We supply robot arms to builders of laser welding cells. They want a floor-standing six-axis welding robot that arrives with its laser head, for long fillet seams on sheet-metal parts.

1. Volume: 800 a year. A middle-priced product.
2. Reach: 1,813 mm from the turning axis to the wrist centre. Payload: 20 kg at the flange, head included, with its centre of gravity up to 180 mm in front of the flange and 80 mm aside.
3. Travel and speed, from the floor up: ±185° at 200°/s; 250° at 175°/s; 313° at 190°/s; ±350° at 430°/s; ±130° at 430°/s; ±350° at 630°/s.
4. Repeatability: ±0.05 mm when a point is approached the same way.
5. Tool flange: ISO 9409-1-50-7-M6.
6. Our plinths: top 500 × 450 mm, four M20 bolts on 340 × 320 mm. Two 16 mm pins stand 260 mm apart, 6 mm outside one 340 mm row and central to it.
7. Mass: 300 kg at most with the head. Cells are set up by crane.
8. Our cabinet has 400 V servo drives. It connects through one size 16 B power connector and one 8-pole M12 data connector.
9. The cell's hoses, a bundle up to 40 mm thick, rise through the plinth on the turning axis and must reach the turning part.
10. Head: QBH fibre plug, 1,070 nm, numerical aperture 0.1; a C-mount camera that sees the seam along the beam; a weave at least 3 mm wide; 6 mm tubes for water and gas.
11. Surroundings: spatter, dust and splashed water. IP65 for joints, motors, electronics and beam path.
12. The arm holds its pose when power fails. If control fails at full speed and load, the first three axes run into mechanical stops, and no main structural part needs replacing.

## Design

**1. What 20 kg at full stretch asks of each joint**

I take the arm level, with the tool's centre of gravity 333 mm beyond the wrist centre. Link masses are estimates: link arm 28 kg, arm housing with its motors 42 kg, forearm 11 kg, fork 5 kg.

- A2: the payload gives 20 × 9.81 × 1.99 m = 390 N m. The links add about 660, so the motor holds about 1,050 N m.
- A3: 20 × 9.81 × 1.21 = 237 N m, plus about 150 for the links.
- A4 and A5: the lever is √(333² + 80²) = 342 mm, which gives 67 N m. The fork brings it to about 71.
- A6: 20 × 9.81 × 0.08 = 16 N m.

**2. Spending the reach**

A2 stands 160 mm out from A1 and 520 mm up. The link arm is 780 mm long. The forearm is 860 mm long and lies 150 mm above A3. Stretched, that is 160 + 780 + √(860² + 150²) = 1,813 mm. The 150 mm offset lets the wrist's shafts pass over the elbow: their room ends 105 mm above A3, and the elbow's reducer and the recess for its motor stay within 88 mm of the axis.

**3. A gear pair before the big reducers**

A motor straight on A2's 36.75:1 cycloidal reducer would need 1,170 / (36.75 × 0.81) = 39 N m continuously, at 81% efficiency. A 21:75 spur pair in front makes 131:1, and an 11 N m motor of 126 mm frame is enough. The pair also moves the motor off the axis, which on A1 frees the reducer's bore. A counterbalance could relieve A2, but the motor holds the load without one, so I save its mass and its pivots.

The peak tooth force on A2 is 2,900 / (131 × 0.81) / 0.021 m = 1,300 N. On A1 the mesh lies 133 mm beyond the motor's flange. A 6908 bearing 33 mm from each mesh therefore relieves the motor's shaft. A3 needs less, so its motor sits on the axis of a 126:1 reducer.

| Axis | Ratio | Motor at full speed | Rated torque | Needed |
|---|---|---|---|---|
| A1 | 131 | 4,375 rpm | 940 N m | acceleration only |
| A2 | 131 | 3,830 rpm | 1,170 N m | 1,050 N m |
| A3 | 126 | 3,990 rpm | 560 N m | 390 N m |
| A4 | 76 | 5,430 rpm | 76 N m | 71 N m |
| A5 | 80 | 5,730 rpm | 82 N m | 71 N m |
| A6 | 50 | 5,250 rpm | 21 N m | 16 N m |

**4. No motor cable across the wrist**

Motors in the wrist would be simpler to gear, but their cables would have to survive 700° of A4. I put motors 4 and 5 behind the elbow and motor 6 inside the arm housing. A tube drives A5, and a core shaft inside it drives A6. Bevel pairs turn the corners, and a toothed belt in the fork carries A6 past A5. Strain wave reducers sit at the joints.

A plain 12.7 mm core shaft on a 0.5 m span would whirl at roughly 6,200 rpm, too close to 5,250. A small bearing in the tube's rear end steadies it.

**5. Iron up to the elbow, aluminium beyond**

Base, column and link arm are ductile iron, for stiffness and for the stops. The castings from the elbow on are aluminium A356, because the arm must lift them. The link arm is 112 mm wide at its narrowest, with 7 mm walls. Even the full 2,900 N m there would give only about 40 MPa in bending.

**6. Getting the harness round three joints**

The harness could go up through A1's bore, but it would twist by 185° in a short tube, and the cell's hoses need that place. It rolls instead as a U of conduit round the pedestal, inside a sheet drum. A steel tube through the bore dams the oil, and its two acetal bushes leave 46 mm for the hoses. Two more conduit loops cross A2 and A3, and between them the harness runs inside the link arm.

**7. Stopping an axis that turns more than a full circle**

A fixed lug can't allow 370° of travel. A hinged finger on the column meets a padded block on the base, swings aside by 49° and lands in a lug of the column about 1.5° past each end.

- The drive's peak pushes with 2,400 / 0.203 m = 12 kN, and the block must stand that.
- One M12 screw clamps the block dry at 60 kN. With two faces at a friction of 0.2 it slips at 24 kN.
- Over 55 mm it takes 24 × 55 = 1,320 J. I estimate the moving energy at 1,260 J.

Cast horns on the link arm meet polyurethane buffers on A2 and A3.

**8. A beam that weaves and still clears the nozzle**

The fibre and a 75 mm collimating lens give a beam of 2 × 75 × 0.1 = 15 mm. A scanner mirror swings ±0.2°, so the 250 mm lens draws a track 2 × 250 × tan 0.4° = 3.5 mm wide. At the nozzle's mouth the beam sweeps about 4.5 mm, and the mouth is 5 mm. A dichroic mirror lets the camera look down the same path. Lens and protective window slide out in drawers. Gaskets, O-rings and blind screw holes close the beam path.

**How it is made at 800 a year**

- Large castings: sand cast, then milled. Dies don't pay at this volume, and a solid block for the base would weigh about 300 kg. The column's two reducer seats stand at right angles, so it is cast in a package of cores.
- Stop finger: investment cast in 42CrMo4.
- Main gears: 16MnCr5, hobbed and case-hardened. On the pinions, a shank under the root diameter gives the hob room to run out.
- Shafts and tubes: turned 42CrMo4, with ground seats.
- Drum, connector plate and conduit brackets: laser-cut sheet, bent or rolled where needed.
- Head: mostly milled and turned 6061, anodised, with a nickel-plated copper tip.
- Bought: motors with resolver and brake, reducers, mitre gears, belt, bearings, seals, optics, camera, connectors and warning plates.

**Order of assembly**

1. Fit cable tube, drain hose, stop block and drum to the base.
2. Fit stop finger and reducer 1 to the column, lower it on and bolt it from below. Add motor 1 with its pinion.
3. Add reducer 2, motor 2 with its warning plate and the buffers, then the link arm.
4. Fit reducer 3 and motor 3 with its warning plate to the arm housing, and screw it to the link arm.
5. Lay the harness, then close the rear with the connector plate and the resolver board's box.
6. Build the wrist on a bench, screw it on, and push in motors 4 and 5 with their couplings. Then fit the conduit's holder at the elbow.
7. Fill oil and grease, zero the axes and mount the head.

In service, each outer motor comes off by four screws. The window changes with two. Motors 2 and 3 take their brakes along, which would let the arm fall, so it must first hang from a crane or rest on a stand. A yellow plate on both motors, and on their spares, says so. Before motor 4 or 5 the load comes off the flange.

**Check against the brief**

1. Volume: suits the processes. Cost: not costed; this must be done before release.
2. Reach: met, 1,813 mm. Payload: met on holding torque, with A4 the tightest at 71 of 76 N m (75 if the fork weighs 10 kg); acceleration at full load is to be tested.
3. Speeds: all within the motors' 6,000 rpm limit. A5 misses its 430°/s, because its greased reducer also runs at 5,730 rpm, which is slightly above the usual limit of 5,600 rpm for its size. At that limit A5 makes only 5,600 / 80 × 6 = 420°/s: unless the maker allows more and a test confirms it, can the buyer accept that? Travel: met for the bare flange, with the stops of A1 to A3 1.5 to 2° beyond it. With the head fitted it is missed: bent far back on A5, the head meets the wrist, and software limits must prevent that. What is left of A5's ±130° has to be worked out; is it enough for the buyer's seams?
4. Repeatability: to be tested. When A1 reverses, 0.2 mm of gear backlash becomes 0.2 / 75 / 36.75 × 1,813 = 0.13 mm at the wrist, so seams should be approached from one side.
5. Flange: met, seven M6 and a 6 mm pin hole on a 50 mm circle.
6. Plinth: met. The foot is 430 × 370 mm, with the given bolts and pins.
7. Mass: met, 255 of 300 kg by estimate. Crane: the M12 eye carries 340 kg in a straight pull; the pose that balances under it has yet to be found.
8. Cabinet connectors: met, one 16 B and one 8-pole M12.
9. Hoses: the 40 mm bundle fits, with 46 mm free. Its twist of 185° each way and its bend out of the column aren't worked out yet.
10. Head: met, with QBH socket, C-mount camera, 6 mm fittings and a 3.5 mm weave. The nozzle leaves only about 0.2 mm each side, so the fixed mirror is adjustable.
11. IP65: to be tested. First the flanges of motors 4 and 5 need seals, and so do the resolver board's plugs and the power socket's rear, which face a drum with open notches.
12. Holding: every motor has a brake; to be tested. Stops: missed on A1 if the drive still pushes. The block has about 5% in hand by estimate, but only if the cabinet has cut the drive. A motor still pushing at its peak of 12 kN would use up half of the block's 24 kN, and the 55 mm would not be enough. So before release the block needs a thicker screw than the M12, one that lets it slip only at 42 kN: 1,260 / 55 + 12 = 35 kN, and a fifth more for the guesses in energy and friction. An M16 clamped at 42 / (2 × 0.2) = 105 kN would do it, but its head is 24 mm wide, as wide as the block between its pads. Block, slot and washer have to be worked out for it, and so has whether finger, lugs and base stand the 42 kN. On A2 the load alone brings 20 / 2 × (1.99 × 3.05)² = 370 J; what buffers and horns must take there and on A3 is still to be calculated. All three stops are to be tested. After a crash the A1 block is set back and its pad renewed.

Two more points stay open. The three moving conduits bend more tightly than conduit likes, so they are wear parts: their life must be tested, and does the buyer accept changing them? The fibre socket passes the fork by only about 4 mm, to be checked against the casting's tolerances.

The model still has the M12 screw in the A1 block, and it lacks the software limits for A5 and the seals named under point 11.

design.py (build123d, millimetres) builds the pieces and their assembly, and ends with product, the parts list, where each made piece names the folder of its shop programs. Part 1 of 6:

FILE: design.py
"""Six-axis welding robot of 20 kg payload and 1,813 mm reach, with a laser welding head."""
import math
from collections import defaultdict, namedtuple
from functools import cache

from build123d import *


# A machined feature lies on a plane whose z points at the tool. The programs are written from these records.
Facing = namedtuple("Facing", "at d stock spigot", defaults=[0])  # a round face, with the stock above it
Bore = namedtuple("Bore", "at d depth lead", defaults=[0.5])  # lead: the chamfer at its mouth
Pocket = namedtuple("Pocket", "at corners height lead", defaults=[0])  # at: its floor
Holes = namedtuple("Holes", "at spots d depth kind sink", defaults=["drill", None])  # drill, flat, tap or ream; sink: a counterbore (d, height) above the plane
Slot = namedtuple("Slot", "at start end w depth")
Notch = namedtuple("Notch", "at start end depth", defaults=[1.5])  # a 90 degree V right across a land, for a gauge pin
Contour = namedtuple("Contour", "at corners depth stock")  # an outside wall, down from the plane
Round = namedtuple("Round", "outside inside grooves threads cuts keyway", defaults=[(), (), (), (), None])  # a turned piece: corners (r, z) with z rising; grooves (d, z0, z1); keyway (bore, z0, z1)
Thread = namedtuple("Thread", "male d pitch start end")
Gear = namedtuple("Gear", "module teeth start end")
Reducer = namedtuple("Reducer", "flange_d flange_t pilot_d pilot_l case_spots case_m screw_l sink out_d out_z out_spots out_m bore ratio")
Motor = namedtuple("Motor", "frame length flange_t notch pilot_d circle screw screw_l shaft_d shaft_l key_l cap sockets stator")

PITCH = {2.5: 0.45, 3: 0.5, 4: 0.7, 5: 0.8, 6: 1, 8: 1.25, 10: 1.5, 12: 1.75, 14: 1.5, 16: 1.5, 24: 1}  # M14 to M24 are fine threads, for plugs and optics
CLEAR = {2.5: 2.9, 3: 3.4, 4: 4.5, 5: 5.5, 6: 6.6, 8: 9, 10: 11, 12: 13.5}  # ISO 273, medium
KEYS = {10: (3, 3, 1.8, 1.4), 14: (5, 5, 3, 2.3), 20: (3, 3, 1.7, 1.5), 24: (8, 7, 4, 3.3)}  # DIN 6885 by shaft: width, height, depth in shaft, in hub; the thin 20 mm tube takes a smaller key
CIRCLIPS = {10: (9.6, 1, 1.8, 3.3, 1.5, 2.4), 14: (13.4, 1, 2.1, 3.5, 1.7, 3.3), 32: (33.7, 1.2, 3.2, 5.4, 2.5, 6.6), 40: (37.5, 1.75, 4.4, 6, 2.5, 5)}  # DIN 471 and 472: groove, thickness, width, lug, hole, gap
CIRCLIP_GRIP = 0.1
BEARINGS = {6700: (10, 11.4, 15, 4), 6800: (10, 12.9, 19, 5), 6900: (10, 13.8, 22, 6), 6804: (20, 23.8, 32, 7), 6810: (50, 55, 65, 7), 6908: (40, 46.8, 62, 12)}  # bore, over the inner ring, outside, width
WAVE_WASHER = (17.8, 21.6, 0.3, 1.2)  # bore, outside, thickness, working height
STOCK = 3  # on the machined faces of castings
DRAFT = 2
SLIP = 0.04  # off a spigot that is pushed in by hand
TIGHT = 0.01  # on a dowel or a large bearing's seat, and off the bore of a keyed hub that is pressed on
SNUG = 0.003  # j5, on a ground shaft that takes a small thin bearing
BOND = 0.03  # play in a seat that retaining compound fills
WIDE = 0.03  # on seats over 100, which are milled, being too large for the boring head
O_RING_DEPTH, O_RING_GROOVE = 0.77, 1.35  # in cords
PRESSURE_ANGLE, BACKLASH, LAPPED_BACKLASH = math.radians(20), 0.05, 0.025  # modules off the thickness of each tooth; hobbed and hardened flanks leave room for the quench and for the centres' scatter
RUN_OUT = 3  # pitches of drilled hole under a thread
WAYS = {"+X": (1, 0, 0), "-X": (-1, 0, 0), "+Y": (0, 1, 0), "-Y": (0, -1, 0), "+Z": (0, 0, 1), "-Z": (0, 0, -1)}


def facing(way, x=0, y=0, z=0):
    return Plane((x, y, z), x_dir=(0, 1, 0) if "X" in way else (1, 0, 0), z_dir=WAYS[way])


def on(at, x=0, y=0, z=0):
    return Plane(at.from_local_coords((x, y, z)), x_dir=at.x_dir, z_dir=at.z_dir)


def polar(r, angle, centre=(0, 0)):
    return centre[0] + r * math.cos(math.radians(angle)), centre[1] + r * math.sin(math.radians(angle))


def ring(d, count, start=0):
    return tuple(polar(d / 2, start + 360 * k / count) for k in range(count))


def grid(xs, ys):
    return tuple((x, y) for y in ys for x in xs)


def box(x0, y0, x1, y1, r=0):
    return [(x0, y0, r), (x1, y0, r), (x1, y1, r), (x0, y1, r)]


def steps(z, *sections, lead=0.5, bore=False):
    """The corners of a stepped shaft or bore that starts at z, from (diameter, end) pairs, with a chamfer on each edge."""
    corners, sizes = [], [math.inf if bore else 0, *(d for d, _ in sections), math.inf if bore else 0]
    for (d, end), before, after in zip(sections, sizes, sizes[2:]):
        corners += [(d / 2, at, -lead if d and (other - d if bore else d - other) > 4 * lead else 0) for at, other in ((z, before), (end, after))]
        z = end
    return corners


def bored(z, *sections, lead=0.5):
    return steps(z, *sections, lead=lead, bore=True)


def keyseat(d, middle, length):
    w, _, depth, _ = KEYS[d]
    return Slot(facing("+X", d / 2, 0, middle), (0, (w - length) / 2), (0, (length - w) / 2), w, depth)


CENTRE = ((0, 0),)

# ---- Axes. The robot faces -x, its link arm is on the +y side.
SHOULDER_OUT, SHOULDER_UP = 160, 520
LINK_L = 780
ELBOW_UP = 150
FOREARM_L = 860
WRIST_L = 153
A2, A3, A5, A6 = -66, 73, 81, 23
FLOOR = Location()
SHOULDER = Pos(-SHOULDER_OUT, 0, SHOULDER_UP)
LINK = SHOULDER * Rot(0, -90 - A2, 0)  # on A2, z along the link arm
ARM = LINK * Pos(0, 0, LINK_L) * Rot(0, 90 - A3, 0)  # on A3, the forearm along -x
FORE = ARM * Pos(-FOREARM_L, 0, ELBOW_UP)  # at the wrist centre
FORK = FORE * Rot(0, 90 - A5, 0)  # the flange toward -z
TOOL = FORK * Pos(0, 0, -WRIST_L) * Rot(0, 0, A6)  # on the flange's face

# ---- Reducers, housed to the robot maker's sizes: the seat on z = 0, the pilot below it
MAIN_REDUCER = Reducer(234, 40, 190, 26, ring(214, 20, 9), 8, 55, 0, 170, 54, ring(142, 20, 9), 10, 64, 36.75)  # A1 and A2
ELBOW_REDUCER = Reducer(176, 25, 140, 24, ring(160, 16, 11.25), 6, 35, 2, 124, 39, ring(100, 18, 10), 8, 0, 126)
ROLL_REDUCER = Reducer(122, 34, 100, 13, ring(112, 16, 11.25), 4, 40, 4, 96, 40, ring(70, 16), 5, 29, 50)
BEND_REDUCER = Reducer(106, 36, 80, 8, ring(96, 12, 15), 4, 40, 4, 80, 40, ring(65, 18), 5, 0, 80)
TWIST_REDUCER = Reducer(79, 22, 56, 16, ring(71, 12, 15), 3, 30, 0, 60, 25, ring(50, 8, 22.5), 4, 0, 50)
FACE_SEAL = (115, 3)
# Zeroing: on A1, A2, A3 and A5 the sprung pin of a cartridge is pushed into a notch on the other body
GAUGE_L, SHORT_GAUGE_L, GAUGE_PIN, GAUGE_GAP, SETTING_KEY = 20, 12, 3, 3, 4
GAUGE_REACH = GAUGE_L + GAUGE_PIN + GAUGE_GAP  # from a cartridge's seat to its land

# ---- Servo motors: the flange on z = 0, the body above it. cap: (d, height) steps on the rear; sockets, for power and resolver: x, -y, rear end, mouth, d. stator: its outside and its bore
TURN_MOTOR = Motor(126, 222, 12, 23, 110, 140, 8, 25, 24, 50, 32, ((48, 20),), ((-26, 82, 196, 135, 30), (12, 92, 144, 100, 21)), (100, 58))
LIFT_MOTOR = TURN_MOTOR._replace(sockets=((-26, 82, 176, 115, 30), (-2, 90, 222, 178, 21)), stator=(110, 72))  # the frame's high-torque build, which holds the stretched arm for long
ELBOW_MOTOR = Motor(116, 154, 12, 21, 95, 128, 8, 25, 24, 40, 25, ((96, 34), (48, 8), (34, 6)), ((19, 86, 142, 96, 30), (-16, 86, 158, 104, 28)), (92, 54))
WRIST_MOTOR = Motor(76, 172, 8, 17, 60, 76, 5, 16, 14, 30, 20, (), ((-16, 58, 170, 126, 21), (12, 58, 170, 126, 21)), (60, 34))  # A4 and A5
TWIST_MOTOR = Motor(55, 124, 7, 9.5, 40, 63, 4, 16, 10, 20, 10, (), (), (44, 26))  # A6, inside the arm housing
PILOT_L, TWIST_HEADERS, MOTOR_SEAMS = 5, 26, (0.14, 0.6, 0.87)
MOTOR_SEAL = (30, 42, 4.5)  # pressed flush into the pilots of motors 1 to 3, with its lip toward the oil
WARNING_PLATE = (40, 60, 0.5)  # on a flat side of motors 2 and 3, whose brakes hold the arm up


def seat_for(d):
    return d + WIDE * (d > 100)


def face_groove(at, seal=FACE_SEAL):
    """For an O-ring inside a ring of screws, as on a hollow reducer's output."""
    d, cord = seal
    return Facing(on(at, z=-O_RING_DEPTH * cord), d + 2 * O_RING_GROOVE * cord, O_RING_DEPTH * cord, d)


def reducer_seat(unit, at, face_d):
    return [Facing(at, face_d, STOCK), Bore(at, seat_for(unit.pilot_d), unit.pilot_l + 1, 1), Holes(at, unit.case_spots, unit.case_m, 2.5 * unit.case_m, "tap")]


def key_slot(at, start, end, angle, depth):
    return Slot(at, polar(start, angle), polar(end, angle), SETTING_KEY, depth)


def motor_seat(motor, at, depth=PILOT_L + 1):
    return [Bore(at, seat_for(motor.pilot_d), depth, 1), Holes(at, ring(motor.circle, 4, 45), motor.screw, 2 * motor.screw, "tap")]


# ---- Base
FOOT_FRONT, FOOT_REAR, FOOT_HALF, FOOT_R, FOOT_TOP, FOOT_PAD = -185, 245, 185, 28, 18, 3
FLOOR_BOLTS, FLOOR_PINS = grid((-152, 188), (-160, 160)), grid((-112, 148), [166])  # for M20 on ISO 7089 washers, and two 16 mm locating pins
SEAT_1 = 250  # the column's seat for reducer 1
DECK = SEAT_1 - MAIN_REDUCER.out_z  # where its carrier stands on the pedestal
DECK_T, PILOT_RECESS = 24, 4
PEDESTAL = [(0, 10), (118, 10), (118, 16), (102, 20, 10), (97, DECK + PILOT_RECESS + STOCK, 2), (0, DECK + PILOT_RECESS + STOCK)]
PEDESTAL_ROOM = [(0, -30), (91, -30), (87, DECK - DECK_T - 2, 6), (30, DECK - DECK_T - 2, 3), (30, DECK + 30), (0, DECK + 30)]
BOX_FRONT, BOX_REAR, BOX_HALF, BOX_TOP, BOX_WALL = 126, 241, 135, 255, 11
BOX_WINDOW, PEDESTAL_WINDOW = box(-98, 42, 98, 170, 24), box(-42, 36, 42, 136, 24)
BOX_REAR_WALL = 15  # a frame with a deep lintel over the window, which leads the blow on the stop of A1 down to the foot
KERB_IN, KERB_OUT, KERB_TOP, KERB_HALF = 186, 193, 276, 42  # it shuts the box's roof against the column's rim
STOP_LUG_HALF, STOP_PAD_D, STOP_PAD_L, STOP_PAD_STUD = 12, 20, 15, 8  # the stop finger meets a pad, and lands in its seat 1.5 degrees past each end of A1's range
# The pads' block is clamped dry in a track by one M12 at 60 kN. It stands the drive's peak of 12 kN; a crash drags it along at about 24 kN, which takes 1,300 J each way
STOP_TRACK_X, STOP_TRACK_W, STOP_STROKE, STOP_FOOT_HALF, STOP_FOOT_T, STOP_TOP = 215, 40, 55, 63, 6, 278
STOP_FLOOR, STOP_CEILING, STOP_SCREW_X, STOP_WASHER = BOX_TOP - 4, BOX_TOP - 16, 220, (13, 35, 5)
STOP_RIB_HALF = STOP_STROKE + 45  # the rib under the track runs on past the ends of the slot for washer and nut
STOP_FOOT = box(STOP_TRACK_X - STOP_TRACK_W / 2 + 0.2, -STOP_FOOT_HALF, STOP_TRACK_X + STOP_TRACK_W / 2 - 0.2, STOP_FOOT_HALF, 8.5)
STOP_SCREW = facing("+Z", STOP_SCREW_X, 0, STOP_TOP - 12)
STOP_PADS = [facing(way, 205, s * STOP_LUG_HALF, STOP_TOP - STOP_PAD_D / 2) for s, way in ((1, "+Y"), (-1, "-Y"))]
STOP_CUTS = [*[Pocket(facing("+Z", STOP_TRACK_X, 0, STOP_FLOOR + STOP_FOOT_T), box(-40, s * STOP_LUG_HALF, 40, s * (STOP_FOOT_HALF + 36), 17), STOP_TOP - STOP_FLOOR - STOP_FOOT_T) for s in (1, -1)],
             Holes(STOP_SCREW, CENTRE, CLEAR[12], 17, sink=(19, 12)), Holes(STOP_PADS[0], CENTRE, 6, 2 * STOP_LUG_HALF + 3, "tap")]
GAUGE_1_R, GAUGE_1_ANGLE = 190, -29
LAND_1 = facing("+Z", *polar(GAUGE_1_R, GAUGE_1_ANGLE), KERB_TOP + 1)
DRUM_R, DRUM_T, DRUM_LOW, DRUM_TOP = 182, 1.52, 19, 266  # DRUM_R: inside
DRUM_NOTCH_W, DRUM_NOTCH_H, DRUM_BEND_R = 110, 30, 3
HOOP_W, HOOP_T, HOOP_TOP = 25.4, 4, 277
COVER_SCREWS = grid((146, 228), (34, 240))  # x, z on the box's sides
COVER_FRONT_SCREW = 27
PLATE_SCREWS = grid((-112, 112), (36, 137, 238))  # y, z on the box's rear
PLATE_T = 4.76
TUBE_SEAT, TUBE_SPIGOT, TUBE_SCREWS = DECK - 12, 64, ring(76, 4, 45)
DRAIN_1, DRAIN_PORT = facing("-Z", 53, 0, DECK - DECK_T), (172, 72)  # a hose falls from the deck to a plug in the box's right wall: x, z
DRAIN_WALL, DRAIN_HOSE_D, DRAIN_FITTING_L, DRAIN_HOLE = 27, 10, 24, 25
DRAIN_OUT, DRAIN_IN = (facing(way, DRAIN_PORT[0], y, DRAIN_PORT[1]) for way, y in (("+Y", BOX_HALF), ("-Y", BOX_HALF - DRAIN_WALL)))
BASE_EARTH = facing("+X", 202, -62, 58)  # a spot face, masked from the paint
# The harness crosses A1 in a U that rolls round the pedestal, between a holder on the foot and one under the column
LOOP_R, LOOP_ANGLE, LOOP_L, LOOP_CONDUIT, LOOP_D = 149, -25, 1160, 29, 39
LOOP_HOLDER, LOOP_UP, LOOP_EAR, LOOP_SPOTS = (36, 48), 34, 13, ((-28, 0), (28, 0))
BASE_CLAMP = Plane(Rot(0, 0, LOOP_ANGLE) * Pos(LOOP_R, 0, FOOT_TOP + 3) * Rot(0, 0, 90))
LOOP_GUIDE, LOOP_GUIDE_ANGLES = [(171.5, FOOT_TOP - 4), (180, FOOT_TOP - 4), (179, 54, 1), (172.5, 54, 4)], (58, 302)  # it keeps the U from the cover's notches
BASE_CUTS = [
    *[Facing(facing("-Z", x, y), 54, STOCK) for x, y in FLOOR_BOLTS], Holes(facing("-Z", z=FOOT_PAD), [(x, -y) for x, y in FLOOR_PINS], 16, FOOT_TOP - FOOT_PAD + 1, "ream"),
    Facing(LAND_1, 26, 2), Notch(LAND_1, polar(-9, GAUGE_1_ANGLE), polar(9, GAUGE_1_ANGLE)),
    Pocket(facing("+Z", STOP_TRACK_X, 0, STOP_FLOOR), box(-STOP_TRACK_W / 2, -STOP_FOOT_HALF - STOP_STROKE, STOP_TRACK_W / 2, STOP_FOOT_HALF + STOP_STROKE, 8.5), BOX_TOP - STOP_FLOOR),
    Slot(facing("+Z", STOP_SCREW_X, 0, STOP_FLOOR), (0, -STOP_STROKE), (0, STOP_STROKE), 14, STOP_FLOOR - STOP_CEILING + 1),
    Pocket(facing("+X", STOP_SCREW_X - 20), box(-STOP_STROKE - 28, STOP_CEILING - 20, STOP_STROKE + 28, STOP_CEILING, 8.5), BOX_REAR + STOCK - STOP_SCREW_X + 20),
    Holes(facing("-Z", z=DECK - DECK_T - 4), MAIN_REDUCER.out_spots, 18, 4, "flat"), Holes(facing("+Z", z=DECK), MAIN_REDUCER.out_spots, CLEAR[10], DECK_T + 2),
    Facing(facing("+Z", z=DECK + PILOT_RECESS), 200, STOCK), Bore(facing("+Z", z=DECK + PILOT_RECESS), seat_for(MAIN_REDUCER.out_d), PILOT_RECESS, 1),
    Bore(facing("+Z", z=DECK), 88, DECK - TUBE_SEAT), Bore(facing("+Z", z=TUBE_SEAT), TUBE_SPIGOT, 15, 1), Holes(facing("+Z", z=TUBE_SEAT), TUBE_SCREWS, 5, 8.5, "tap"),
    face_groove(facing("+Z", z=DECK)), Slot(facing("+Z", z=DECK), (DRAIN_1.origin.X - 13, 0), (DRAIN_1.origin.X - 3, 0), 10, 8), Holes(DRAIN_1, CENTRE, 16, 14.5, "tap", (24, 2)),
    Holes(facing("+Z", z=FOOT_TOP - 2), FLOOR_BOLTS, 22, FOOT_TOP - 1.5, "flat", (40, 2)),
    Holes(BASE_CLAMP, LOOP_SPOTS, 6, 20, "tap"), Holes(BASE_EARTH, CENTRE, 5, 11, "tap", (18, 2)), Holes(DRAIN_OUT, CENTRE, 16, DRAIN_WALL + 4, "tap"),
    *[cut for s, way in ((1, "+Y"), (-1, "-Y")) for cut in (
        Pocket(facing(way, y=s * BOX_HALF), box(100, -s * (FOOT_TOP + 0.5), 275, -s * 285, 17), STOCK),
        Holes(facing(way, y=s * BOX_HALF), [(x, -s * z) for x, z in COVER_SCREWS], 5, 14, "tap"))],
    Pocket(facing("+X", x=BOX_REAR), box(-165, FOOT_TOP + 0.5, 165, 285, 17), STOCK), Holes(facing("+X", x=BOX_REAR), PLATE_SCREWS, 5, 14, "tap"),
    Holes(facing("-X", x=-DRUM_R + 0.3, z=COVER_FRONT_SCREW), CENTRE, 5, 12, "tap")]

# ---- Column
GEAR_MODULE, PINION_TEETH, CENTRE_TEETH = 2, 21, 75
GEAR_DISTANCE = GEAR_MODULE * (PINION_TEETH + CENTRE_TEETH) / 2
GEAR_FROM, GEAR_W = 31, 16  # the centre gear, behind the reducer's seat
MOTOR_1_ANGLE, MOTOR_1_UP, MOTOR_2_ANGLE, MOTOR_2_OUT, SEAT_2 = -24, 422, -32, 68, 58
PINION_1_L, PINION_2_L = MOTOR_1_UP - SEAT_1 - GEAR_FROM + 1, MOTOR_2_OUT + SEAT_2 - GEAR_FROM + 1  # from the motor's flange to the pinion's end
PINION_W, PINION_SINK, PINION_SHANK, HOB_RUN_OUT = GEAR_W + 3, 10, 36.5, 15
SUPPORT, SUPPORT_UP = 6908, PINION_W + HOB_RUN_OUT + 2  # a ball bearing so far from each pinion's end takes the tooth force off the motor's shaft; its outer ring floats
SUPPORT_BORE, _, SUPPORT_D, SUPPORT_W = BEARINGS[SUPPORT]
SUPPORT_1, SUPPORT_2 = SUPPORT_UP - PINION_1_L, SUPPORT_UP - PINION_2_L
CARRIER_TOP, CARRIER_SEAT = -PILOT_L - 0.5, -PILOT_L - 13  # on A2 it sits in a carrier, at the foot of the motor's pilot bore
MOTOR_1 = facing("+Z", *polar(GEAR_DISTANCE, MOTOR_1_ANGLE), MOTOR_1_UP)
MOTOR_2 = on(facing("-Y", -SHOULDER_OUT, -MOTOR_2_OUT, SHOULDER_UP), *polar(GEAR_DISTANCE, MOTOR_2_ANGLE))
AXIS_2 = facing("+Y", -SHOULDER_OUT, 0, SHOULDER_UP)
REDUCER_1, REDUCER_2 = facing("-Z", z=SEAT_1), on(AXIS_2, z=SEAT_2)
RIM_R, RIM_LOW, RIM_TOP = 188, 280, 306
COLUMN_DISC = [(0, SEAT_1 - STOCK), (119, SEAT_1 - STOCK, 2), (122, 304, 8), (176, 298, 5), (178, RIM_LOW), (RIM_R, RIM_LOW, 1.5), (RIM_R, RIM_TOP, 4), (125, 317, 200), (0, 324)]
SHOULDER_ROWS = [(-SEAT_2 - STOCK, -122, 130, 122, 0), (-30, -123, 152, 123, 0), (0, -124, 167, 124, 0), (17, -123, 168, 123, 0), (23, -115, 168, 118, 6), (35, -72, 167, 102, 34),
                 (46, -22, 166, 87, 66), (52, 14, 164, 73, 88), (60, 36, 156, 60, 96)]  # -y; toward motor 2 from, to; half width; its widest line
NECK = [(309, -152, 146, -146, 90), (319, -135, 128, -126, 72), (335, -126, 114, -110, 61), (360, -128, 100, -94, 56), (385, -146, 74, -78, 54),
        (408, -180, 36, -65, 53), (440, -186, 4, -46, 52), (490, -160, -24, -30, 50)]  # z, x0, x1, y0, y1
NECK_ROOM = [(312, -112, 104, -108, 52), (335, -112, 100, -97, 49), (360, -114, 86, -81, 45), (385, -120, 56, -65, 43), (410, -130, 16, -50, 42), (440, -130, -14, -32, 41)]
MOTOR_1_BOSS = [(-114, 60, 2), (-98, 47, 2), (-62, 46, 2), (-40, 58, 3), (-24, 65, 5), (STOCK, 65, 5.5)]  # below the flange, half width, fullness
GEAR_ROOM_1 = [(0, -76), (33, -76), (33, -55), (100, -55, 8), (100, -32, 4), (92, -30), (92, 30), (0, 30)]  # behind the reducers' seats
GEAR_ROOM_2 = [(0, -86), (60, -79, 40), (104, -66, 10), (104, -32, 5), (92, -30), (92, 30), (0, 30)]
PINION_WELL_1 = [(27, -PINION_1_L - 2, 4.5), (28, SUPPORT_1 + SUPPORT_W + 1), (33.5, SUPPORT_1 + SUPPORT_W + 4), (33.5, -40)]  # radius, and depth under the motor's flange
PINION_WELL_2 = [(50, -PINION_2_L - 2, 8), (50, -44)]
MOTOR_FACE = box(-67, -67, 67, 67, 15)
NECK_VAULT = [(-116, 370), (-10, 370), (-10, 428, 8), (-70, 408, 30), (-116, 402, 10)]  # x, z, under the oil chamber of A2
CABLE_WINDOW = box(-24, 328, 66, 402, 24)  # x, z on the link arm's side
SLING_LUG = [(-78, 70), (-80, 108, 5), (-104, 106, 8), (-108, 52)]
RIM_LUGS, RIM_PAD_X, RIM_PAD_Y = (-157, 157, GAUGE_1_ANGLE, -GAUGE_1_ANGLE), 60, 192
EYE = facing("+Z", -SHOULDER_OUT - 69, 8, SHOULDER_UP + 116)
OIL_PLUGS = [facing("-Y", -SHOULDER_OUT + x, -y, SHOULDER_UP + z) for x, y, z in ((-18, 43, 88), (-16, 50, -78))]
FILLER_1 = facing("-Y", MOTOR_1.origin.X, MOTOR_1.origin.Y - 43, 352)
FINGER_PIVOT, FINGER_LOW, FINGER_REACH, FINGER_D, FINGER_TIP, FINGER_SWING = -143, 322, 226, 26, 262, 49
FINGER_HUB_D, FINGER_HUB_H, FINGER_PIN_D, FINGER_BOSS_L, FINGER_SOCKET = 32, 34, 20, 36, 18  # the pin is drawn into the finger and turns in the column
FINGER_SEATS = [polar(FINGER_PIVOT + FINGER_REACH, 180 + s * FINGER_SWING, (FINGER_PIVOT, 0)) for s in (1, -1)]  # in the rim's front lugs, which take the blow
FINGER_RECESS = facing("-X", FINGER_PIVOT + FINGER_HUB_D / 2 + 2)
FINGER_COLLAR = -FINGER_BOSS_L - 3.2
FINGER_PIN = Round(steps(FINGER_COLLAR, (28, FINGER_COLLAR + 3), (FINGER_PIN_D - SLIP, FINGER_SOCKET)), bored(FINGER_COLLAR, (CLEAR[6], FINGER_SOCKET), lead=0))
BUFFER_D, BUFFER_L, BUFFER_2_R, BUFFER_2_ANGLES = 36, 40, 165, (40, 80)
BUFFERS_2 = [on(REDUCER_2, *polar(BUFFER_2_R, a)) for a in BUFFER_2_ANGLES]  # met 2 degrees past the ends of A2's range, and backed by the block between them
STOP_BLOCK = [(BUFFER_2_R - 14, -14), (BUFFER_2_R + 14, -14), (BUFFER_2_R + 12, BUFFER_L, 3), (BUFFER_2_R - 12, BUFFER_L, 3)]
GAUGE_2_R, GAUGE_2_ANGLE = 145, sum(BUFFER_2_ANGLES) / 2
LAND_2 = on(AXIS_2, *polar(GAUGE_2_R, GAUGE_2_ANGLE), 109)
COLUMN_BRACKET, COLUMN_SADDLE = facing("+Z", 70, 132, 350), facing("+Z", 13, 44, 428)
DISC_CLAMP, DISC_HOLE, DISC_HOLE_D = facing("-Z", LOOP_R, 0, RIM_LOW + 10).rotated((0, 0, 90)), facing("+Z", 128, 80, 320), 40  # the harness comes up behind motor 1
BRACKET_SCREWS, BRACKET_T = ((-25, 0), (25, 0)), 4.76
GAUGE_1 = on(LAND_1, z=GAUGE_REACH)
COLUMN_CUTS = [
    *reducer_seat(MAIN_REDUCER, REDUCER_1, 242), Bore(facing("-Z", z=SEAT_1 + 55), 80, 8, 1), Holes(facing("-Z", *polar(GAUGE_1_R, GAUGE_1_ANGLE), RIM_LOW), CENTRE, 8, 29, "tap"),
    Holes(facing("-Z", FINGER_PIVOT, 0, FINGER_LOW - FINGER_BOSS_L), CENTRE, FINGER_PIN_D, FINGER_BOSS_L + 4, "ream", (BUFFER_D, 4)), *[Facing(facing("-Z", *at, RIM_TOP), FINGER_D, RIM_TOP - RIM_LOW) for at in FINGER_SEATS],
    *reducer_seat(MAIN_REDUCER, REDUCER_2, 266), *[Holes(at, CENTRE, 10, 18, "tap", (BUFFER_D, BUFFER_L)) for at in BUFFERS_2],
    Facing(LAND_2, 24, STOCK), Notch(LAND_2, polar(-12, GAUGE_2_ANGLE), polar(12, GAUGE_2_ANGLE)),
    Bore(on(MOTOR_1, z=SUPPORT_1 + SUPPORT_W + 4), SUPPORT_D, SUPPORT_W + 6, 0),
    Pocket(MOTOR_1, MOTOR_FACE, STOCK), *motor_seat(TURN_MOTOR, MOTOR_1), Holes(EYE, CENTRE, 12, 23, "tap", (36, STOCK)), Holes(on(GAUGE_1, z=4), CENTRE, 16, 4, "flat"), Holes(COLUMN_BRACKET, BRACKET_SCREWS, 8, 18, "tap", (28, STOCK)),
    Holes(COLUMN_SADDLE, CENTRE, 5, 10, "tap"), Holes(DISC_CLAMP, LOOP_SPOTS, 6, 11.5, "tap"), Facing(DISC_HOLE, DISC_HOLE_D + 14, STOCK), Bore(DISC_HOLE, DISC_HOLE_D, 24, 1), Holes(FILLER_1, CENTRE, 16, 22, "tap", (27, 4)),
    Pocket(MOTOR_2, MOTOR_FACE, STOCK), *motor_seat(LIFT_MOTOR, MOTOR_2, -CARRIER_SEAT), *[Holes(at, CENTRE, 16, 42, "tap", (31, 6)) for at in OIL_PLUGS],
    *[Holes(facing(way, y=s * RIM_PAD_Y, z=(RIM_LOW + RIM_TOP) / 2), ((-RIM_PAD_X, 0), (RIM_PAD_X, 0)), 10, 14, "tap") for s, way in ((1, "+Y"), (-1, "-Y"))],
    Pocket(FINGER_RECESS, box(-26, -FINGER_LOW - FINGER_HUB_H - 4, 26, -FINGER_LOW + 0.2, 8.5), FINGER_HUB_D + 5)]
FINGER_ROWS = [(-86, -14, 11, 11), (-70, -4, 20, 13), (-45, 8, 33, 14), (-20, 6, 33, 14), (0, 3, 30, 13)]  # x, underside, top, half width
FINGER_CUTS = [Facing(facing("-Z"), FINGER_HUB_D + 4, 2), Bore(facing("-Z"), FINGER_PIN_D, FINGER_SOCKET, 0), Holes(facing("-Z", z=FINGER_SOCKET), CENTRE, 6, 10, "tap")]


# ---- Link arm: z from A2 to A3. Rows: z, half width, then the y of the inner ridge, of the inner corners and of the outer face
LINK_ROWS = [(0, 97, 124, 130, 208), (80, 96, 122, 130, 211), (135, 91, 114, 130, 212), (195, 83, 97, 129, 212), (260, 75, 93, 127, 211), (390, 62, 93, 119, 206),
             (500, 56, 93, 113, 200), (600, 56, 95, 110, 194), (690, 66, 99, 108, 187), (LINK_L, 76, 102, 107, 176)]
LINK_PARTING, LINK_WALL = 152, 7
HUB_2 = SEAT_2 + MAIN_REDUCER.out_z  # the carriers' faces
SEAT_3 = 55
HUB_3 = SEAT_3 + ELBOW_REDUCER.out_z
HORN = [(72, 136, 5), (48, 196, 5), (34, 186, 5), (50, 132, 5)]  # x, z of a stop horn's tip
HORN_TIP, HORN_ROOT = 82, [(80, 128, 8), (64, 216, 8), (8, 190, 10), (30, 126, 8)]
LINK_POCKETS = [(0, 83, -83, 142, HUB_2 + 26), (LINK_L, 60, -130, 60, HUB_3 + 22)]  # centre, half width, from, to, floor
CONDUIT, CONDUIT_D, CONDUIT_SPOTS, CONDUIT_TILT = 26, 35, ((0, -23), (0, 23)), 25
LINK_CLAMPS = [facing("+Y", y=y, z=z).rotated((s * CONDUIT_TILT, 0, 0)) for y, z, s in ((147, 101, 1), (127, LINK_L - 79, -1))]  # sloping pads aim the conduit out of each pocket
LINK_PADS = [facing("+Y", y=215, z=200), facing("+Y", y=197, z=600)]
GAUGE_2 = facing("+Y", 0, LAND_2.origin.Y + GAUGE_REACH, -GAUGE_2_R)
SADDLES = [facing("-X", -68, 194, 296), facing("-X", -69, 168, 748)]
STOP_3_R, HORN_3_HALF = 108, 20  # the horn meets its buffer 1.5 degrees past each end of A3's range
LAND_3 = facing("-Y", 0, 74, LINK_L - STOP_3_R)  # the tip of the stop horn of A3
LINK_EARTH = facing("+Y", 0, HUB_3 + 26, LINK_L)
LINK_CUTS = [
    *[cut for unit, z, y in ((MAIN_REDUCER, 0, HUB_2), (ELBOW_REDUCER, LINK_L, HUB_3)) for cut in (
        Facing(facing("-Y", y=y - PILOT_RECESS, z=z), unit.out_d + 22, STOCK), Bore(facing("-Y", y=y - PILOT_RECESS, z=z), seat_for(unit.out_d), PILOT_RECESS, 1))],
    face_groove(facing("-Y", y=HUB_2)), Holes(LINK_EARTH, CENTRE, 5, 12, "tap", (18, 4)),
    Holes(facing("-Y", y=HUB_2), MAIN_REDUCER.out_spots, CLEAR[10], 28), Holes(facing("-Y", y=HUB_3, z=LINK_L), ELBOW_REDUCER.out_spots, CLEAR[8], 24),
    Holes(facing("+Y", y=HUB_2 + 30), MAIN_REDUCER.out_spots, 18, 6, "flat"), Holes(facing("+Y", y=HUB_3 + 26, z=LINK_L), ELBOW_REDUCER.out_spots, 15, 6, "flat"),
    *[Holes(at, [spot[::-1] for spot in CONDUIT_SPOTS], 6, 15, "tap") for at in LINK_CLAMPS],
    *[Holes(at, ((-16, 0), (16, 0)), 6, 13, "tap") for at in LINK_PADS], Holes(GAUGE_2, CENTRE, 8, 27, "tap", (16, 4)), Facing(LAND_3, 40, STOCK), Notch(LAND_3, (0, -14), (0, 14)),
    *[Holes(at, CENTRE, 5, 13, "tap", (17, 10)) for at in SADDLES]]

# ---- Arm housing: about A3. Rows: x, then about the forearm's axis the ridge, the upper shoulder's y and z, half width, the lower shoulder's y and z, the keel, the shoulders' radius
ARM_FRONT, ARM_REAR, MOTOR_3_Y = -315, 66, 4
ARM_ROWS = [(ARM_FRONT - STOCK, 73, 52, 52, 73, 52, -52, -73, 64), (-260, 72, 54, 50, 72, 53, -52, -73, 56), (-180, 67, 62, 44, 72, 56, -52, -74, 32),
            (-80, 62, 70, 40, 76, 58, -48, -74, 20), (0, 57, 75, 38, 80, 66, -42, -68, 16), (ARM_REAR + STOCK, 54, 79, 37, 83, 78, -41, -54, 14)]
ARM_WEB = [(10, -88, 84, -9, 50, 5, 20), (45, -108, 76, -13, 51, 5, 16), (72, -134, 64, -26, 52, 4.5, 10), (95, -176, 58, -46, 53, 4, 4), (124, -240, 58, -66, 58, 3.5, 0)]  # z, x0, x1, y0, y1, fullness, widest line
ELBOW_LOBE = [(0, -12), (90, -12, 6), (92, 0), (90, SEAT_3 + STOCK, 2), (0, SEAT_3 + STOCK)]
TOP_PADS, TOP_PAD_Z = (-172, -19), ELBOW_UP + 72
ARM_ROOM = [(ARM_FRONT - 40, 50, -44, 44, 2), (-256, 50, -44, 44, 2), (-215, 59, -54, 52, 2.1), (-150, 62, -52, 51, 2.3), (-70, 66, -48, 47, 2.6), (0, 70, -45, 43, 3), (ARM_REAR - 15, 73, -39, 39, 3.4)]  # x, half width, floor, roof, fullness
ELBOW_ROOM = [(0, -100), (88, -100), (81, MOTOR_3_Y - STOCK, 3), (44.5, MOTOR_3_Y - STOCK), (44.5, 28), (67, 30), (67, 90), (0, 90)]  # motor 3's recess and the oil chamber
ARM_RIB, ARM_FIN = [(-312, 200), (-312, 215), (-296, 222, 20), (-176, 220), (-160, 216), (-24, 218), (-24, 200)], [(-204, 92), (-140, 10, 16), (-86, 2), (-86, 92)]  # x, z
ARM_POCKET_FROM, ARM_POCKET_TO = ARM_FRONT + 9, -260
ARM_POCKET = [polar(90, 9), (*polar(55.5, 9), 5), (*polar(64, 41), 44), (*polar(55.5, 73), 5), polar(90, 73), polar(110, 41)]
WRIST_SCREWS = tuple((sy * y, sz * z) for sy, sz in grid((1, -1), (1, -1)) for y, z in (polar(62, a) for a in (17, 33, 49, 65)))
WRIST_DOWEL, COLLAR_DOWEL = ((62, 0),), 54  # they time the wrist to the arm housing, and the hand to the forearm
SIDE_PADS = [facing(way, -205, s * 68, 116) for s, way in ((1, "+Y"), (-1, "-Y"))]
SIDE_BOSS_DEPTH = 24  # an inner boss keeps each pad's rear hole blind
SIDE_RIB, SIDE_TAP = box(-250, 113, -156, 119, 2), facing("-Y", -144, -62, 99)  # x, z of the rib through the left pad's bosses, and the small boss behind them
WRIST_MODULE, SHAFT_TEETH, WHEEL_TEETH = 1, 31, 47
SHAFT_Y = WRIST_MODULE * (SHAFT_TEETH + WHEEL_TEETH) / 2
MOTOR_3, REDUCER_3 = facing("-Y", y=MOTOR_3_Y), facing("+Y", y=SEAT_3)
MOTOR_4, MOTOR_5 = (facing("+X", ARM_REAR, y, ELBOW_UP) for y in (-SHAFT_Y, SHAFT_Y))
BUFFER_3_R, BUFFER_3_ANGLE = STOP_3_R + 8, -161.5
BUFFER_3 = on(facing("+Y", y=LAND_3.origin.Y - 3), *polar(BUFFER_3_R, BUFFER_3_ANGLE))  # on a boss that reaches up to the horn, in the middle of the sector that the link arm never sweeps
BUFFER_SPIGOT, ELBOW_BUFFER = (25, 48), (48, 24)  # the pin takes the blow, and its stud only holds it in; the sleeve's diameter and length
GAUGE_3_ANGLE = -45
GAUGE_3 = on(facing("-Y", y=LAND_3.origin.Y - GAUGE_REACH), *polar(STOP_3_R, GAUGE_3_ANGLE))
LEAD_HOLE, ARM_SADDLES = facing("-Z", -232, 0, 83), [facing("-Z", -120, -54, 94), facing("-Z", 30, -56, 94)]  # for the wrist motors' leads
ELBOW_PLUGS = [facing("+X", 89, 20), facing("-Z", 0, 20, -89)]  # to fill and drain A3
ARM_CUTS = [
    *[cut for at in ELBOW_PLUGS for cut in (Holes(at, CENTRE, 16, 14.5, "tap", (22, 3)), Holes(at, CENTRE, 8, 47))],
    *reducer_seat(ELBOW_REDUCER, REDUCER_3, 182), Facing(MOTOR_3, 156, STOCK), *motor_seat(ELBOW_MOTOR, MOTOR_3), Holes(GAUGE_3, CENTRE, 8, GAUGE_L + 3, "tap", (20, 2)),
    Facing(BUFFER_3, ELBOW_BUFFER[0] + 2, STOCK), Bore(BUFFER_3, *BUFFER_SPIGOT), Holes(on(BUFFER_3, z=-BUFFER_SPIGOT[1]), CENTRE, 8, 14, "tap"),
    *[Holes(at, BRACKET_SCREWS, 8, 14, "tap", (24, STOCK)) for at in SIDE_PADS], Holes(SIDE_TAP, CENTRE, 5, 10, "tap"),
    Facing(facing("-X", ARM_FRONT, 0, ELBOW_UP), 142, STOCK), Bore(facing("-X", ARM_FRONT, 0, ELBOW_UP), seat_for(108), 4), Holes(facing("-X", ARM_FRONT, 0, ELBOW_UP), WRIST_SCREWS, CLEAR[5], 11),
    Holes(facing("-X", ARM_FRONT, 0, ELBOW_UP), WRIST_DOWEL, 4, 7, "ream"),
    Pocket(facing("+X", ARM_REAR, 0, ELBOW_UP), box(-104, -56, 104, 92, 17), STOCK), *[cut for at in (MOTOR_4, MOTOR_5) for cut in motor_seat(WRIST_MOTOR, at)],
    *[cut for x in TOP_PADS for cut in (Pocket(facing("+Z", x, 0, TOP_PAD_Z), box(-14, -34, 14, 34, 9), STOCK), Holes(facing("+Z", x, 0, TOP_PAD_Z), grid([0], (-16, 0, 16)), 6, 10, "tap"))],
    Holes(LEAD_HOLE, CENTRE, 20, 22, "flat", (28, 4)), *[Holes(at, CENTRE, 5, 8, "tap", (20, STOCK)) for at in ARM_SADDLES]]

# ---- In-line wrist: x from the wrist centre back along the forearm
COLLAR_X, ROLL_SEAT, LID_X = 152, 443, 533
WRIST_REAR = FOREARM_L + ARM_FRONT
FOREARM_END = ROLL_SEAT - ROLL_REDUCER.out_z
FOREARM_SKIN = [(61, COLLAR_X - 4 - STOCK), (60, 180, 60), (45.5, 240, 130), (60, FOREARM_END + 2 + STOCK)]  # radius, x
WRIST_NECK = [(31.5, 0), (34, 84, 60), (61, 136, 16), (61, COLLAR_X + STOCK)]
BEND_SEAT, TRUNNION_SEAT = -40, 46
WRIST_BARREL = [(53, BEND_SEAT - STOCK), (52, -22, 20), (42, 6, 40), (41, 30, 20), (33, TRUNNION_SEAT + STOCK)]  # radius, y
COLLAR_POCKETS, COLLAR_POCKET_FROM, COLLAR_POCKET_TO = 6, COLLAR_X + 8, COLLAR_X + 44
COLLAR_POCKET = [polar(75, -21), (*polar(48, -24), 4), (52.5, 0, 34), (*polar(48, 24), 4), polar(75, 21)]
COLLAR_SCREWS, COLLAR_SPIGOT = (*ring(108, COLLAR_POCKETS, -11), *ring(108, COLLAR_POCKETS, 11)), 92
FOREARM_ROOM = [(0, COLLAR_X - 40), (40, COLLAR_X - 40), (40, 242, 100), (53, FOREARM_END - 10, 5), (20.5, FOREARM_END - 10), (20.5, FOREARM_END + 40), (0, FOREARM_END + 40)]
TUBE_SEAL, TUBE_SEAL_X = (22, 47, 7), FOREARM_END - 7.3  # in the forearm's rear wall: it shuts the gears' grease room round the drive tube
FOREARM_CUTS = [
    Facing(facing("+X", FOREARM_END + 2), 126, STOCK), Bore(facing("+X", FOREARM_END + 2), ROLL_REDUCER.out_d, 2), Holes(facing("+X", FOREARM_END), ROLL_REDUCER.out_spots, CLEAR[5], 12),
    Bore(facing("+X", FOREARM_END), TUBE_SEAL[1], FOREARM_END - TUBE_SEAL_X),
    Facing(facing("-X", COLLAR_X - 4), 126, STOCK), Facing(facing("-X", COLLAR_X), 130, 4, COLLAR_SPIGOT - SLIP), Holes(facing("-X", COLLAR_X), COLLAR_SCREWS, CLEAR[4], 10),
    Holes(facing("-X", COLLAR_X, 0, COLLAR_DOWEL), CENTRE, 4, 7, "ream"), key_slot(facing("+X", FOREARM_END + 2), 58, 62, -90, 8)]
REDUCER_4, REDUCER_5 = facing("-X", ROLL_SEAT), facing("-Y", y=BEND_SEAT)
GEAR_HOUSING = [(46.5, ROLL_SEAT - STOCK), (62, ROLL_SEAT - STOCK), (67, LID_X + STOCK), (55, LID_X + STOCK), (52, ROLL_SEAT + 19, 3), (47.5, ROLL_SEAT + 18)]  # radius, x
GEAR_HOUSING_BORE, LID_SCREWS = 114, ring(124, 2, 90)
GEAR_PLUGS = [facing("-Z", 482, 0, -63), facing("+Y", 474, 63)]  # the spur gears of A4 and A5 share the grease of reducer 4: it is pumped in below until it comes out at the side
GEAR_HOUSING_CUTS = [
    *[Holes(at, CENTRE, 14, 10, "tap", (20, 2)) for at in GEAR_PLUGS],
    Facing(facing("+X", LID_X), 146, STOCK), Bore(facing("+X", LID_X), seat_for(GEAR_HOUSING_BORE), 68, 1), Holes(facing("+X", LID_X), WRIST_SCREWS, 5, 12, "tap"), Holes(facing("+X", LID_X), LID_SCREWS, 4, 10, "tap"),
    Holes(facing("+X", LID_X), WRIST_DOWEL, 4, 7, "ream"), Facing(REDUCER_4, 130, STOCK), Bore(REDUCER_4, ROLL_REDUCER.pilot_d, 20), Holes(REDUCER_4, ROLL_REDUCER.case_spots, 4, 13, "tap")]
SLEEVE_SEAT, SLEEVE_D, SLEEVE_SCREWS = 104, 50, ring(60, 4, 45)
TRUNNION_D, TRUNNION_SCREWS = 34, ring(42, 6, 30)
NECK_BORE = [(0, 0), (27, 0), (27, 78, 3), (22, 84), (22, SLEEVE_SEAT + STOCK), (36.5, SLEEVE_SEAT + STOCK), (37, 140), (43, 146), (43, COLLAR_X + 35), (0, COLLAR_X + 35)]
BARREL_BORE = [(0, BEND_SEAT - 30), (37, BEND_SEAT - 30), (37, -20, 10), (33, 6, 10), (31, 26, 6), (14, 26), (14, TRUNNION_SEAT + 30), (0, TRUNNION_SEAT + 30)]
WRIST_POCKET, WRIST_POCKET_FLOOR = [(108, 7, 5), (137, 7, 5), (137, 39, 7), (122, 35, 8)], 41  # x, z; y
WRIST_PLUG = facing("-Z", 0, -18, -46.5)  # the bevel gears and strain wave reducers run in grease
WRIST_BODY_CUTS = [
    Holes(WRIST_PLUG, CENTRE, 14, 15, "tap", (20, 6)), Holes(facing("+X", COLLAR_X, 0, COLLAR_DOWEL), CENTRE, 4, 7, "ream"),
    Facing(facing("+X", COLLAR_X), 128, STOCK), Bore(facing("+X", COLLAR_X), COLLAR_SPIGOT, 5), Holes(facing("+X", COLLAR_X), COLLAR_SCREWS, 4, 9.5, "tap"),
    Facing(facing("+X", SLEEVE_SEAT), 72, STOCK), Bore(facing("+X", SLEEVE_SEAT), SLEEVE_D, 26), Holes(facing("+X", SLEEVE_SEAT), SLEEVE_SCREWS, 4, 9.5, "tap"),
    *reducer_seat(BEND_REDUCER, REDUCER_5, 112),
    Facing(facing("+Y", y=TRUNNION_SEAT), 76, STOCK), Bore(facing("+Y", y=TRUNNION_SEAT), TRUNNION_D, 22), Holes(facing("+Y", y=TRUNNION_SEAT), TRUNNION_SCREWS, 3, 8, "tap")]

# ---- Fork: about the wrist centre, the flange toward -z
CHEEK_IN, CHEEK_OUT, CHEEK_R = BEND_SEAT - BEND_REDUCER.out_z, -96, 53
RING_IN, CASE_IN, CASE_FACE, COVER_TOP = 48, 63, 72, 96
BELT_PITCH, BELT_TEETH, PULLEY_TEETH, BELT_SPAN = 3, 93, 40, 78  # the belt goes on a tooth slack, which the idler takes up
TWIST_SEAT = -118
BELT_CASE = [(-40, -112, 26), (40, -112, 26), (45, -30, 200), (42, 44, 30), (-42, 44, 30), (-45, -30, 200)]  # x, z
CHEEK = [(-36, -115), (36, -115), (59, CHEEK_R, CHEEK_R - 2), (-59, CHEEK_R, CHEEK_R - 2)]  # x, z
FORK_RING, FORK_DRAFT = [(-39, 39, 38), (-39, -22, 30), (-14, -44), (-14, -60), (14, -60), (14, -44), (39, -22, 30), (39, 39, 38)], 1.2
CHEEK_BEND = [(CHEEK_OUT, 60), (CHEEK_OUT, -88, 30), (-12, -103), (-12, -88), (CHEEK_IN - 1, -75, 17), (CHEEK_IN - 1, 60)]  # y, z

BRIDGE = [(-88, 30, -76, -48, -62), (-76, 33, -88, -56, -78), (-55, 35, -95, -60, -88), (-25, 37, -103, -59, -94), (0, 37, -106, -57, -94), (22, 29, -104, -55, -86),
          (38, 28, -106, -51, -79), (48, 30, -108, -48, -78), (66, 32, -109, -46, -78)]  # y, half width, underside, top, widest line
REDUCER_6 = facing("-Z", z=TWIST_SEAT)
CHEEK_SINK, CAP_D, CAP_SPIGOT, CAP_SCREWS = 5.5, 54, 40, ((-15, 0), (15, 0))
BELT_COVER_SCREWS, GASKET_T = ((-33, 26), (33, 26)), 1
GASKET_SET = 0.85 * GASKET_T  # gaskets are squeezed by 15%
COVER_FACE = CASE_FACE + GASKET_SET
ROLLER_AT, ROLLER_D, ROLLER_THROW = (-19, 46), 19, 2  # x and -z, in the middle of the eccentric's travel
FORK_BEARING_Y, IDLER, GAUGE_5 = 52, facing("+Y", ROLLER_AT[0], CASE_FACE, ROLLER_THROW - ROLLER_AT[1]), facing("-Y", y=CHEEK_OUT + 3, z=44)
FORK_PLUG = facing("+X", 32, 0, -91)
FORK_CUTS = [
    Holes(FORK_PLUG, CENTRE, 14, 19, "tap", (20, 8)),
    Pocket(facing("+Y", y=CASE_FACE), box(-62, -80, 62, 130, 17), STOCK), Bore(facing("+Y", y=CASE_FACE), 65 + BOND, CASE_FACE - FORK_BEARING_Y), Bore(facing("+Y", y=FORK_BEARING_Y), 60, 5, 0),
    Bore(facing("+Y", y=CASE_FACE, z=-BELT_SPAN), 51, CASE_FACE - TRUNNION_SEAT), Bore(facing("+Y", y=TRUNNION_SEAT, z=-BELT_SPAN), TRUNNION_D, TRUNNION_SEAT - 2),
    Holes(facing("+Y", y=TRUNNION_SEAT, z=-BELT_SPAN), TRUNNION_SCREWS, 3, 7, "tap"), Holes(facing("+Y", y=CASE_FACE), BELT_COVER_SCREWS, 5, 11, "tap"),
    Bore(facing("-Y", y=CHEEK_OUT), 76, CHEEK_SINK), Bore(facing("-Y", y=CHEEK_OUT + CHEEK_SINK), CAP_SPIGOT, 15), Holes(facing("-Y", y=CHEEK_OUT + CHEEK_SINK), BEND_REDUCER.out_spots, CLEAR[5], 15),
    Holes(GAUGE_5, CENTRE, 8, 16, "tap", (11, 3)), Holes(IDLER, CENTRE, 5, 11, "tap"),
    Facing(REDUCER_6, 84, STOCK), Bore(REDUCER_6, TWIST_REDUCER.pilot_d, TWIST_REDUCER.pilot_l + 1), Bore(on(REDUCER_6, z=-TWIST_REDUCER.pilot_l - 1), 36, 24, 0), Holes(REDUCER_6, TWIST_REDUCER.case_spots, 3, 9, "tap"),
    Pocket(facing("+Z", z=-42), box(-50, CHEEK_IN, 50, CHEEK_IN + 18, 8.5), 82)]
BELT_COVER_CUTS = [Pocket(facing("-Y", y=COVER_FACE), box(-62, -130, 62, 80, 17), 2), Holes(facing("+Y", y=COVER_TOP - 6), BELT_COVER_SCREWS, CLEAR[5], 19, sink=(11, 6))]


# ---- Drives of A1 and A2
CENTRE_SPIGOT, CENTRE_SCREWS = 72, ring(92, 8)
CENTRE_GEAR_TEETH = Gear(GEAR_MODULE, CENTRE_TEETH, 0, GEAR_W)
CENTRE_GEAR = Round(steps(0, (GEAR_MODULE * (CENTRE_TEETH + 2), GEAR_W), lead=1), bored(0, (CENTRE_SPIGOT, GEAR_W)), cuts=[Holes(facing("+Z", z=GEAR_W), CENTRE_SCREWS, CLEAR[6], GEAR_W + 1)])
BEARING_CARRIER = Round([(SUPPORT_D / 2 + 7, SUPPORT_2 - 1, -1), (SUPPORT_D / 2 + 7, CARRIER_SEAT - 12), (SUPPORT_D / 2 + 9, CARRIER_SEAT), *steps(CARRIER_SEAT, (LIFT_MOTOR.pilot_d, CARRIER_TOP))],
                        bored(SUPPORT_2 - 1, (SUPPORT_D, SUPPORT_2 + SUPPORT_W + 2), (SUPPORT_D + 5, CARRIER_TOP), lead=1),
                        cuts=[Holes(facing("+Z", z=CARRIER_TOP), ring(92, 4), 8, CARRIER_TOP - CARRIER_SEAT + 1)])  # the oil runs back through the holes
TUBE_FLANGE_T, TUBE_SEAL_Z, TUBE_BORE, TUBE_LOW, TUBE_TOP = 5, SEAT_1 + 63, 54, -10, 138
CABLE_TUBE = Round([*steps(TUBE_LOW, (TUBE_SPIGOT - SLIP, 0), (87, TUBE_FLANGE_T)), (30, TUBE_FLANGE_T), (30, TUBE_TOP - 4), (28.5, TUBE_TOP)], bored(TUBE_LOW, (TUBE_BORE, TUBE_TOP), lead=1),
                   [(TUBE_SPIGOT - 4 * O_RING_DEPTH, -6.5, -3.5)], cuts=[Holes(facing("-Z"), TUBE_SCREWS, CLEAR[5], TUBE_FLANGE_T + 1)])
CABLE_BUSH = Round(steps(-14, (TUBE_BORE + 0.08, 0), (58, 4)), [(23, -14, 3), (23, 4, 5)])  # in each mouth of the tube, which dams the oil and leads the cell's hoses up from the floor


def pinion(length):
    """A main pinion and its teeth, along -z from the motor's flange."""
    d, end, seat = TURN_MOTOR.shaft_d, -TURN_MOTOR.shaft_l, SUPPORT_UP - length
    clip, (groove, t, *_) = seat + SUPPORT_W, CIRCLIPS[SUPPORT_BORE]
    outside = steps(-length, (GEAR_MODULE * (PINION_TEETH + 2), PINION_W - length), (PINION_SHANK, seat - 2), (SUPPORT_BORE + 4, seat), (SUPPORT_BORE + TIGHT, clip + 5), (PINION_SHANK, -COUPLING_FROM), lead=0.6)
    outside[4] = (*outside[4][:2], 0)  # the hob's run-out is a plunged groove
    inside = [*bored(-length, (15, PINION_SINK - length), (CLEAR[8], end), lead=0), (d / 2, end), (d / 2, -COUPLING_FROM, -0.5)]
    return (Round(outside, inside, [(30, end, end + 4.15), (groove, clip, clip + t + 0.1)], keyway=(d, end + 2, -COUPLING_FROM)),
            Gear(GEAR_MODULE, PINION_TEETH, -length, PINION_W - length))


# ---- Drives of the wrist: x from the wrist centre
MITRE_MODULE, MITRE_FACE, SMALL_TEETH, LARGE_TEETH = 1.5, 7, 20, 30
SMALL_TOE, SMALL_BACK, LARGE_BACK = 10, 21, 39  # from the cones' apex; the large gear's toe lies at the small one's back
SHIM_T = 0.5  # picked at assembly: the one behind a mitre gear sets its mesh, the one under a small gear's circlip fills what is left
SMALL_KEY = keyseat(10, (SMALL_TOE + SMALL_BACK) / 2, 8)
SMALL_GROOVE = (CIRCLIPS[10][0], SMALL_TOE - SHIM_T - 1.1, SMALL_TOE - SHIM_T)
SMALL_END = SMALL_GROOVE[1] - 1.5
WHEEL_4_X, WHEEL_5_X, LID_FRONT, LID_REAR = 467, 485, 500, WRIST_REAR + 3
WHEEL_D, WHEEL_W, WHEEL_SCREWS = WRIST_MODULE * (WHEEL_TEETH + 2), 14, ring(35.5, 6)
WHEEL_TOOTHING = Gear(WRIST_MODULE, WHEEL_TEETH, 0, WHEEL_W)
WHEEL_4 = Round(steps(-4, (ROLL_REDUCER.bore - SLIP, 0), (WHEEL_D, WHEEL_W)), bored(-4, (24, WHEEL_W)), cuts=[Holes(facing("+Z", z=WHEEL_W), WHEEL_SCREWS, CLEAR[3], WHEEL_W + 1)])
SHAFT_PINION_L = LID_FRONT - WHEEL_4_X + 1
SHAFT_PINION_TEETH = Gear(WRIST_MODULE, SHAFT_TEETH, 1, 1 + WHEEL_W)
SHAFT_PINION = Round(steps(0, (15, 1), (WRIST_MODULE * (SHAFT_TEETH + 2), 1 + WHEEL_W), (18, SHAFT_PINION_L - 1), (15, SHAFT_PINION_L), lead=0.3), bored(0, (10 - TIGHT, SHAFT_PINION_L), lead=0.3), keyway=(10, 0, SHAFT_PINION_L))
WHEEL_5_TEETH, IDLER_TEETH = Gear(WRIST_MODULE, SHAFT_TEETH, 0, WHEEL_W), Gear(WRIST_MODULE, 37, 0, WHEEL_W)
WHEEL_5 = Round(steps(0, (WRIST_MODULE * (SHAFT_TEETH + 2), WHEEL_W), (24, WHEEL_W + 1), lead=0.3), bored(0, (20 - TIGHT, WHEEL_W + 1), lead=0.3), keyway=(20, 0, WHEEL_W + 1))
IDLER_GEAR = Round(steps(0, (WRIST_MODULE * (IDLER_TEETH.teeth + 2), WHEEL_W)), bored(0, (18.5, 2), (22 + BOND, WHEEL_W), lead=0.3))
IDLER_REACH = WRIST_MODULE * (SHAFT_TEETH + IDLER_TEETH.teeth) / 2  # from the drive tube and from the shaft of motor 5
IDLER_ANGLE = math.degrees(math.acos(SHAFT_Y / 2 / IDLER_REACH))
IDLER_SPOT, IDLER_SOCKET = polar(IDLER_REACH, IDLER_ANGLE), 3.5
SHAFT_BEARINGS, SHAFT_END = (LID_FRONT, LID_FRONT + 24), FOREARM_L + ARM_REAR - WRIST_MOTOR.shaft_l - 2
CONNECTING_SHAFT = Round(steps(WHEEL_4_X - 4, (10 + SNUG, SHAFT_BEARINGS[1] + 6), (13.5, SHAFT_BEARINGS[1] + 8), (15.875, SHAFT_END - 32), (14 - SLIP, SHAFT_END))[:-1] + [(7 - SLIP / 2, SHAFT_END, -2.5)],
                         grooves=[(CIRCLIPS[10][0], WHEEL_4_X - 2.1, WHEEL_4_X - 1)],
                         cuts=[keyseat(10, WHEEL_4_X + 17, 16), keyseat(14, SHAFT_END - 14, 20)])
STEADY, STEADY_X = 6700, 420  # a ball bearing, bonded on the core shaft, floats in the tube's reamed end; it lifts the shaft's whirling speed to over 9,000 rpm
STEADY_SEAT, SEAL_TRACK = STEADY_X - 3, (TUBE_SEAL_X - 4, FOREARM_END + 4)
DRIVE_TUBE = Round(steps(SMALL_BACK + 5, (20 - BOND, LARGE_BACK), (20 + SNUG, LARGE_BACK + 7), (22.225, SEAL_TRACK[0] - 2), (TUBE_SEAL[0], WHEEL_5_X), (20 + SNUG, LID_FRONT + 8), lead=0.3),
                   bored(SMALL_BACK + 5, (14.287, STEADY_SEAT), (BEARINGS[STEADY][2], LID_FRONT + 8), lead=0),
                   cuts=[keyseat(20, LARGE_BACK - 6, 10), keyseat(20, WHEEL_5_X + 8, 10)])
CORE_END = LID_REAR - TWIST_MOTOR.shaft_l - 2
CORE_SHAFT = Round(steps(SMALL_END, (10 + SNUG, SMALL_BACK + 5), (12.7, STEADY_X - 2), (11.2, STEADY_X), (10 - BOND, CORE_END)), grooves=[SMALL_GROOVE], cuts=[SMALL_KEY, keyseat(10, CORE_END - 8, 10)])
COUPLING_FROM = PILOT_L + 1
COUPLINGS = {d: Round(steps(0, (outer, length)), bored(0, (d, length), lead=1), cuts=[Holes(facing("-X", -outer / 2, 0, 8), CENTRE, m, (outer - d) / 2 + 2, "tap")], keyway=(d, 0, length))
             for d, outer, length, m in ((14, 25, 54, 4), (10, 18, 32, 3))}
SLEEVE_FLANGE_T = 8
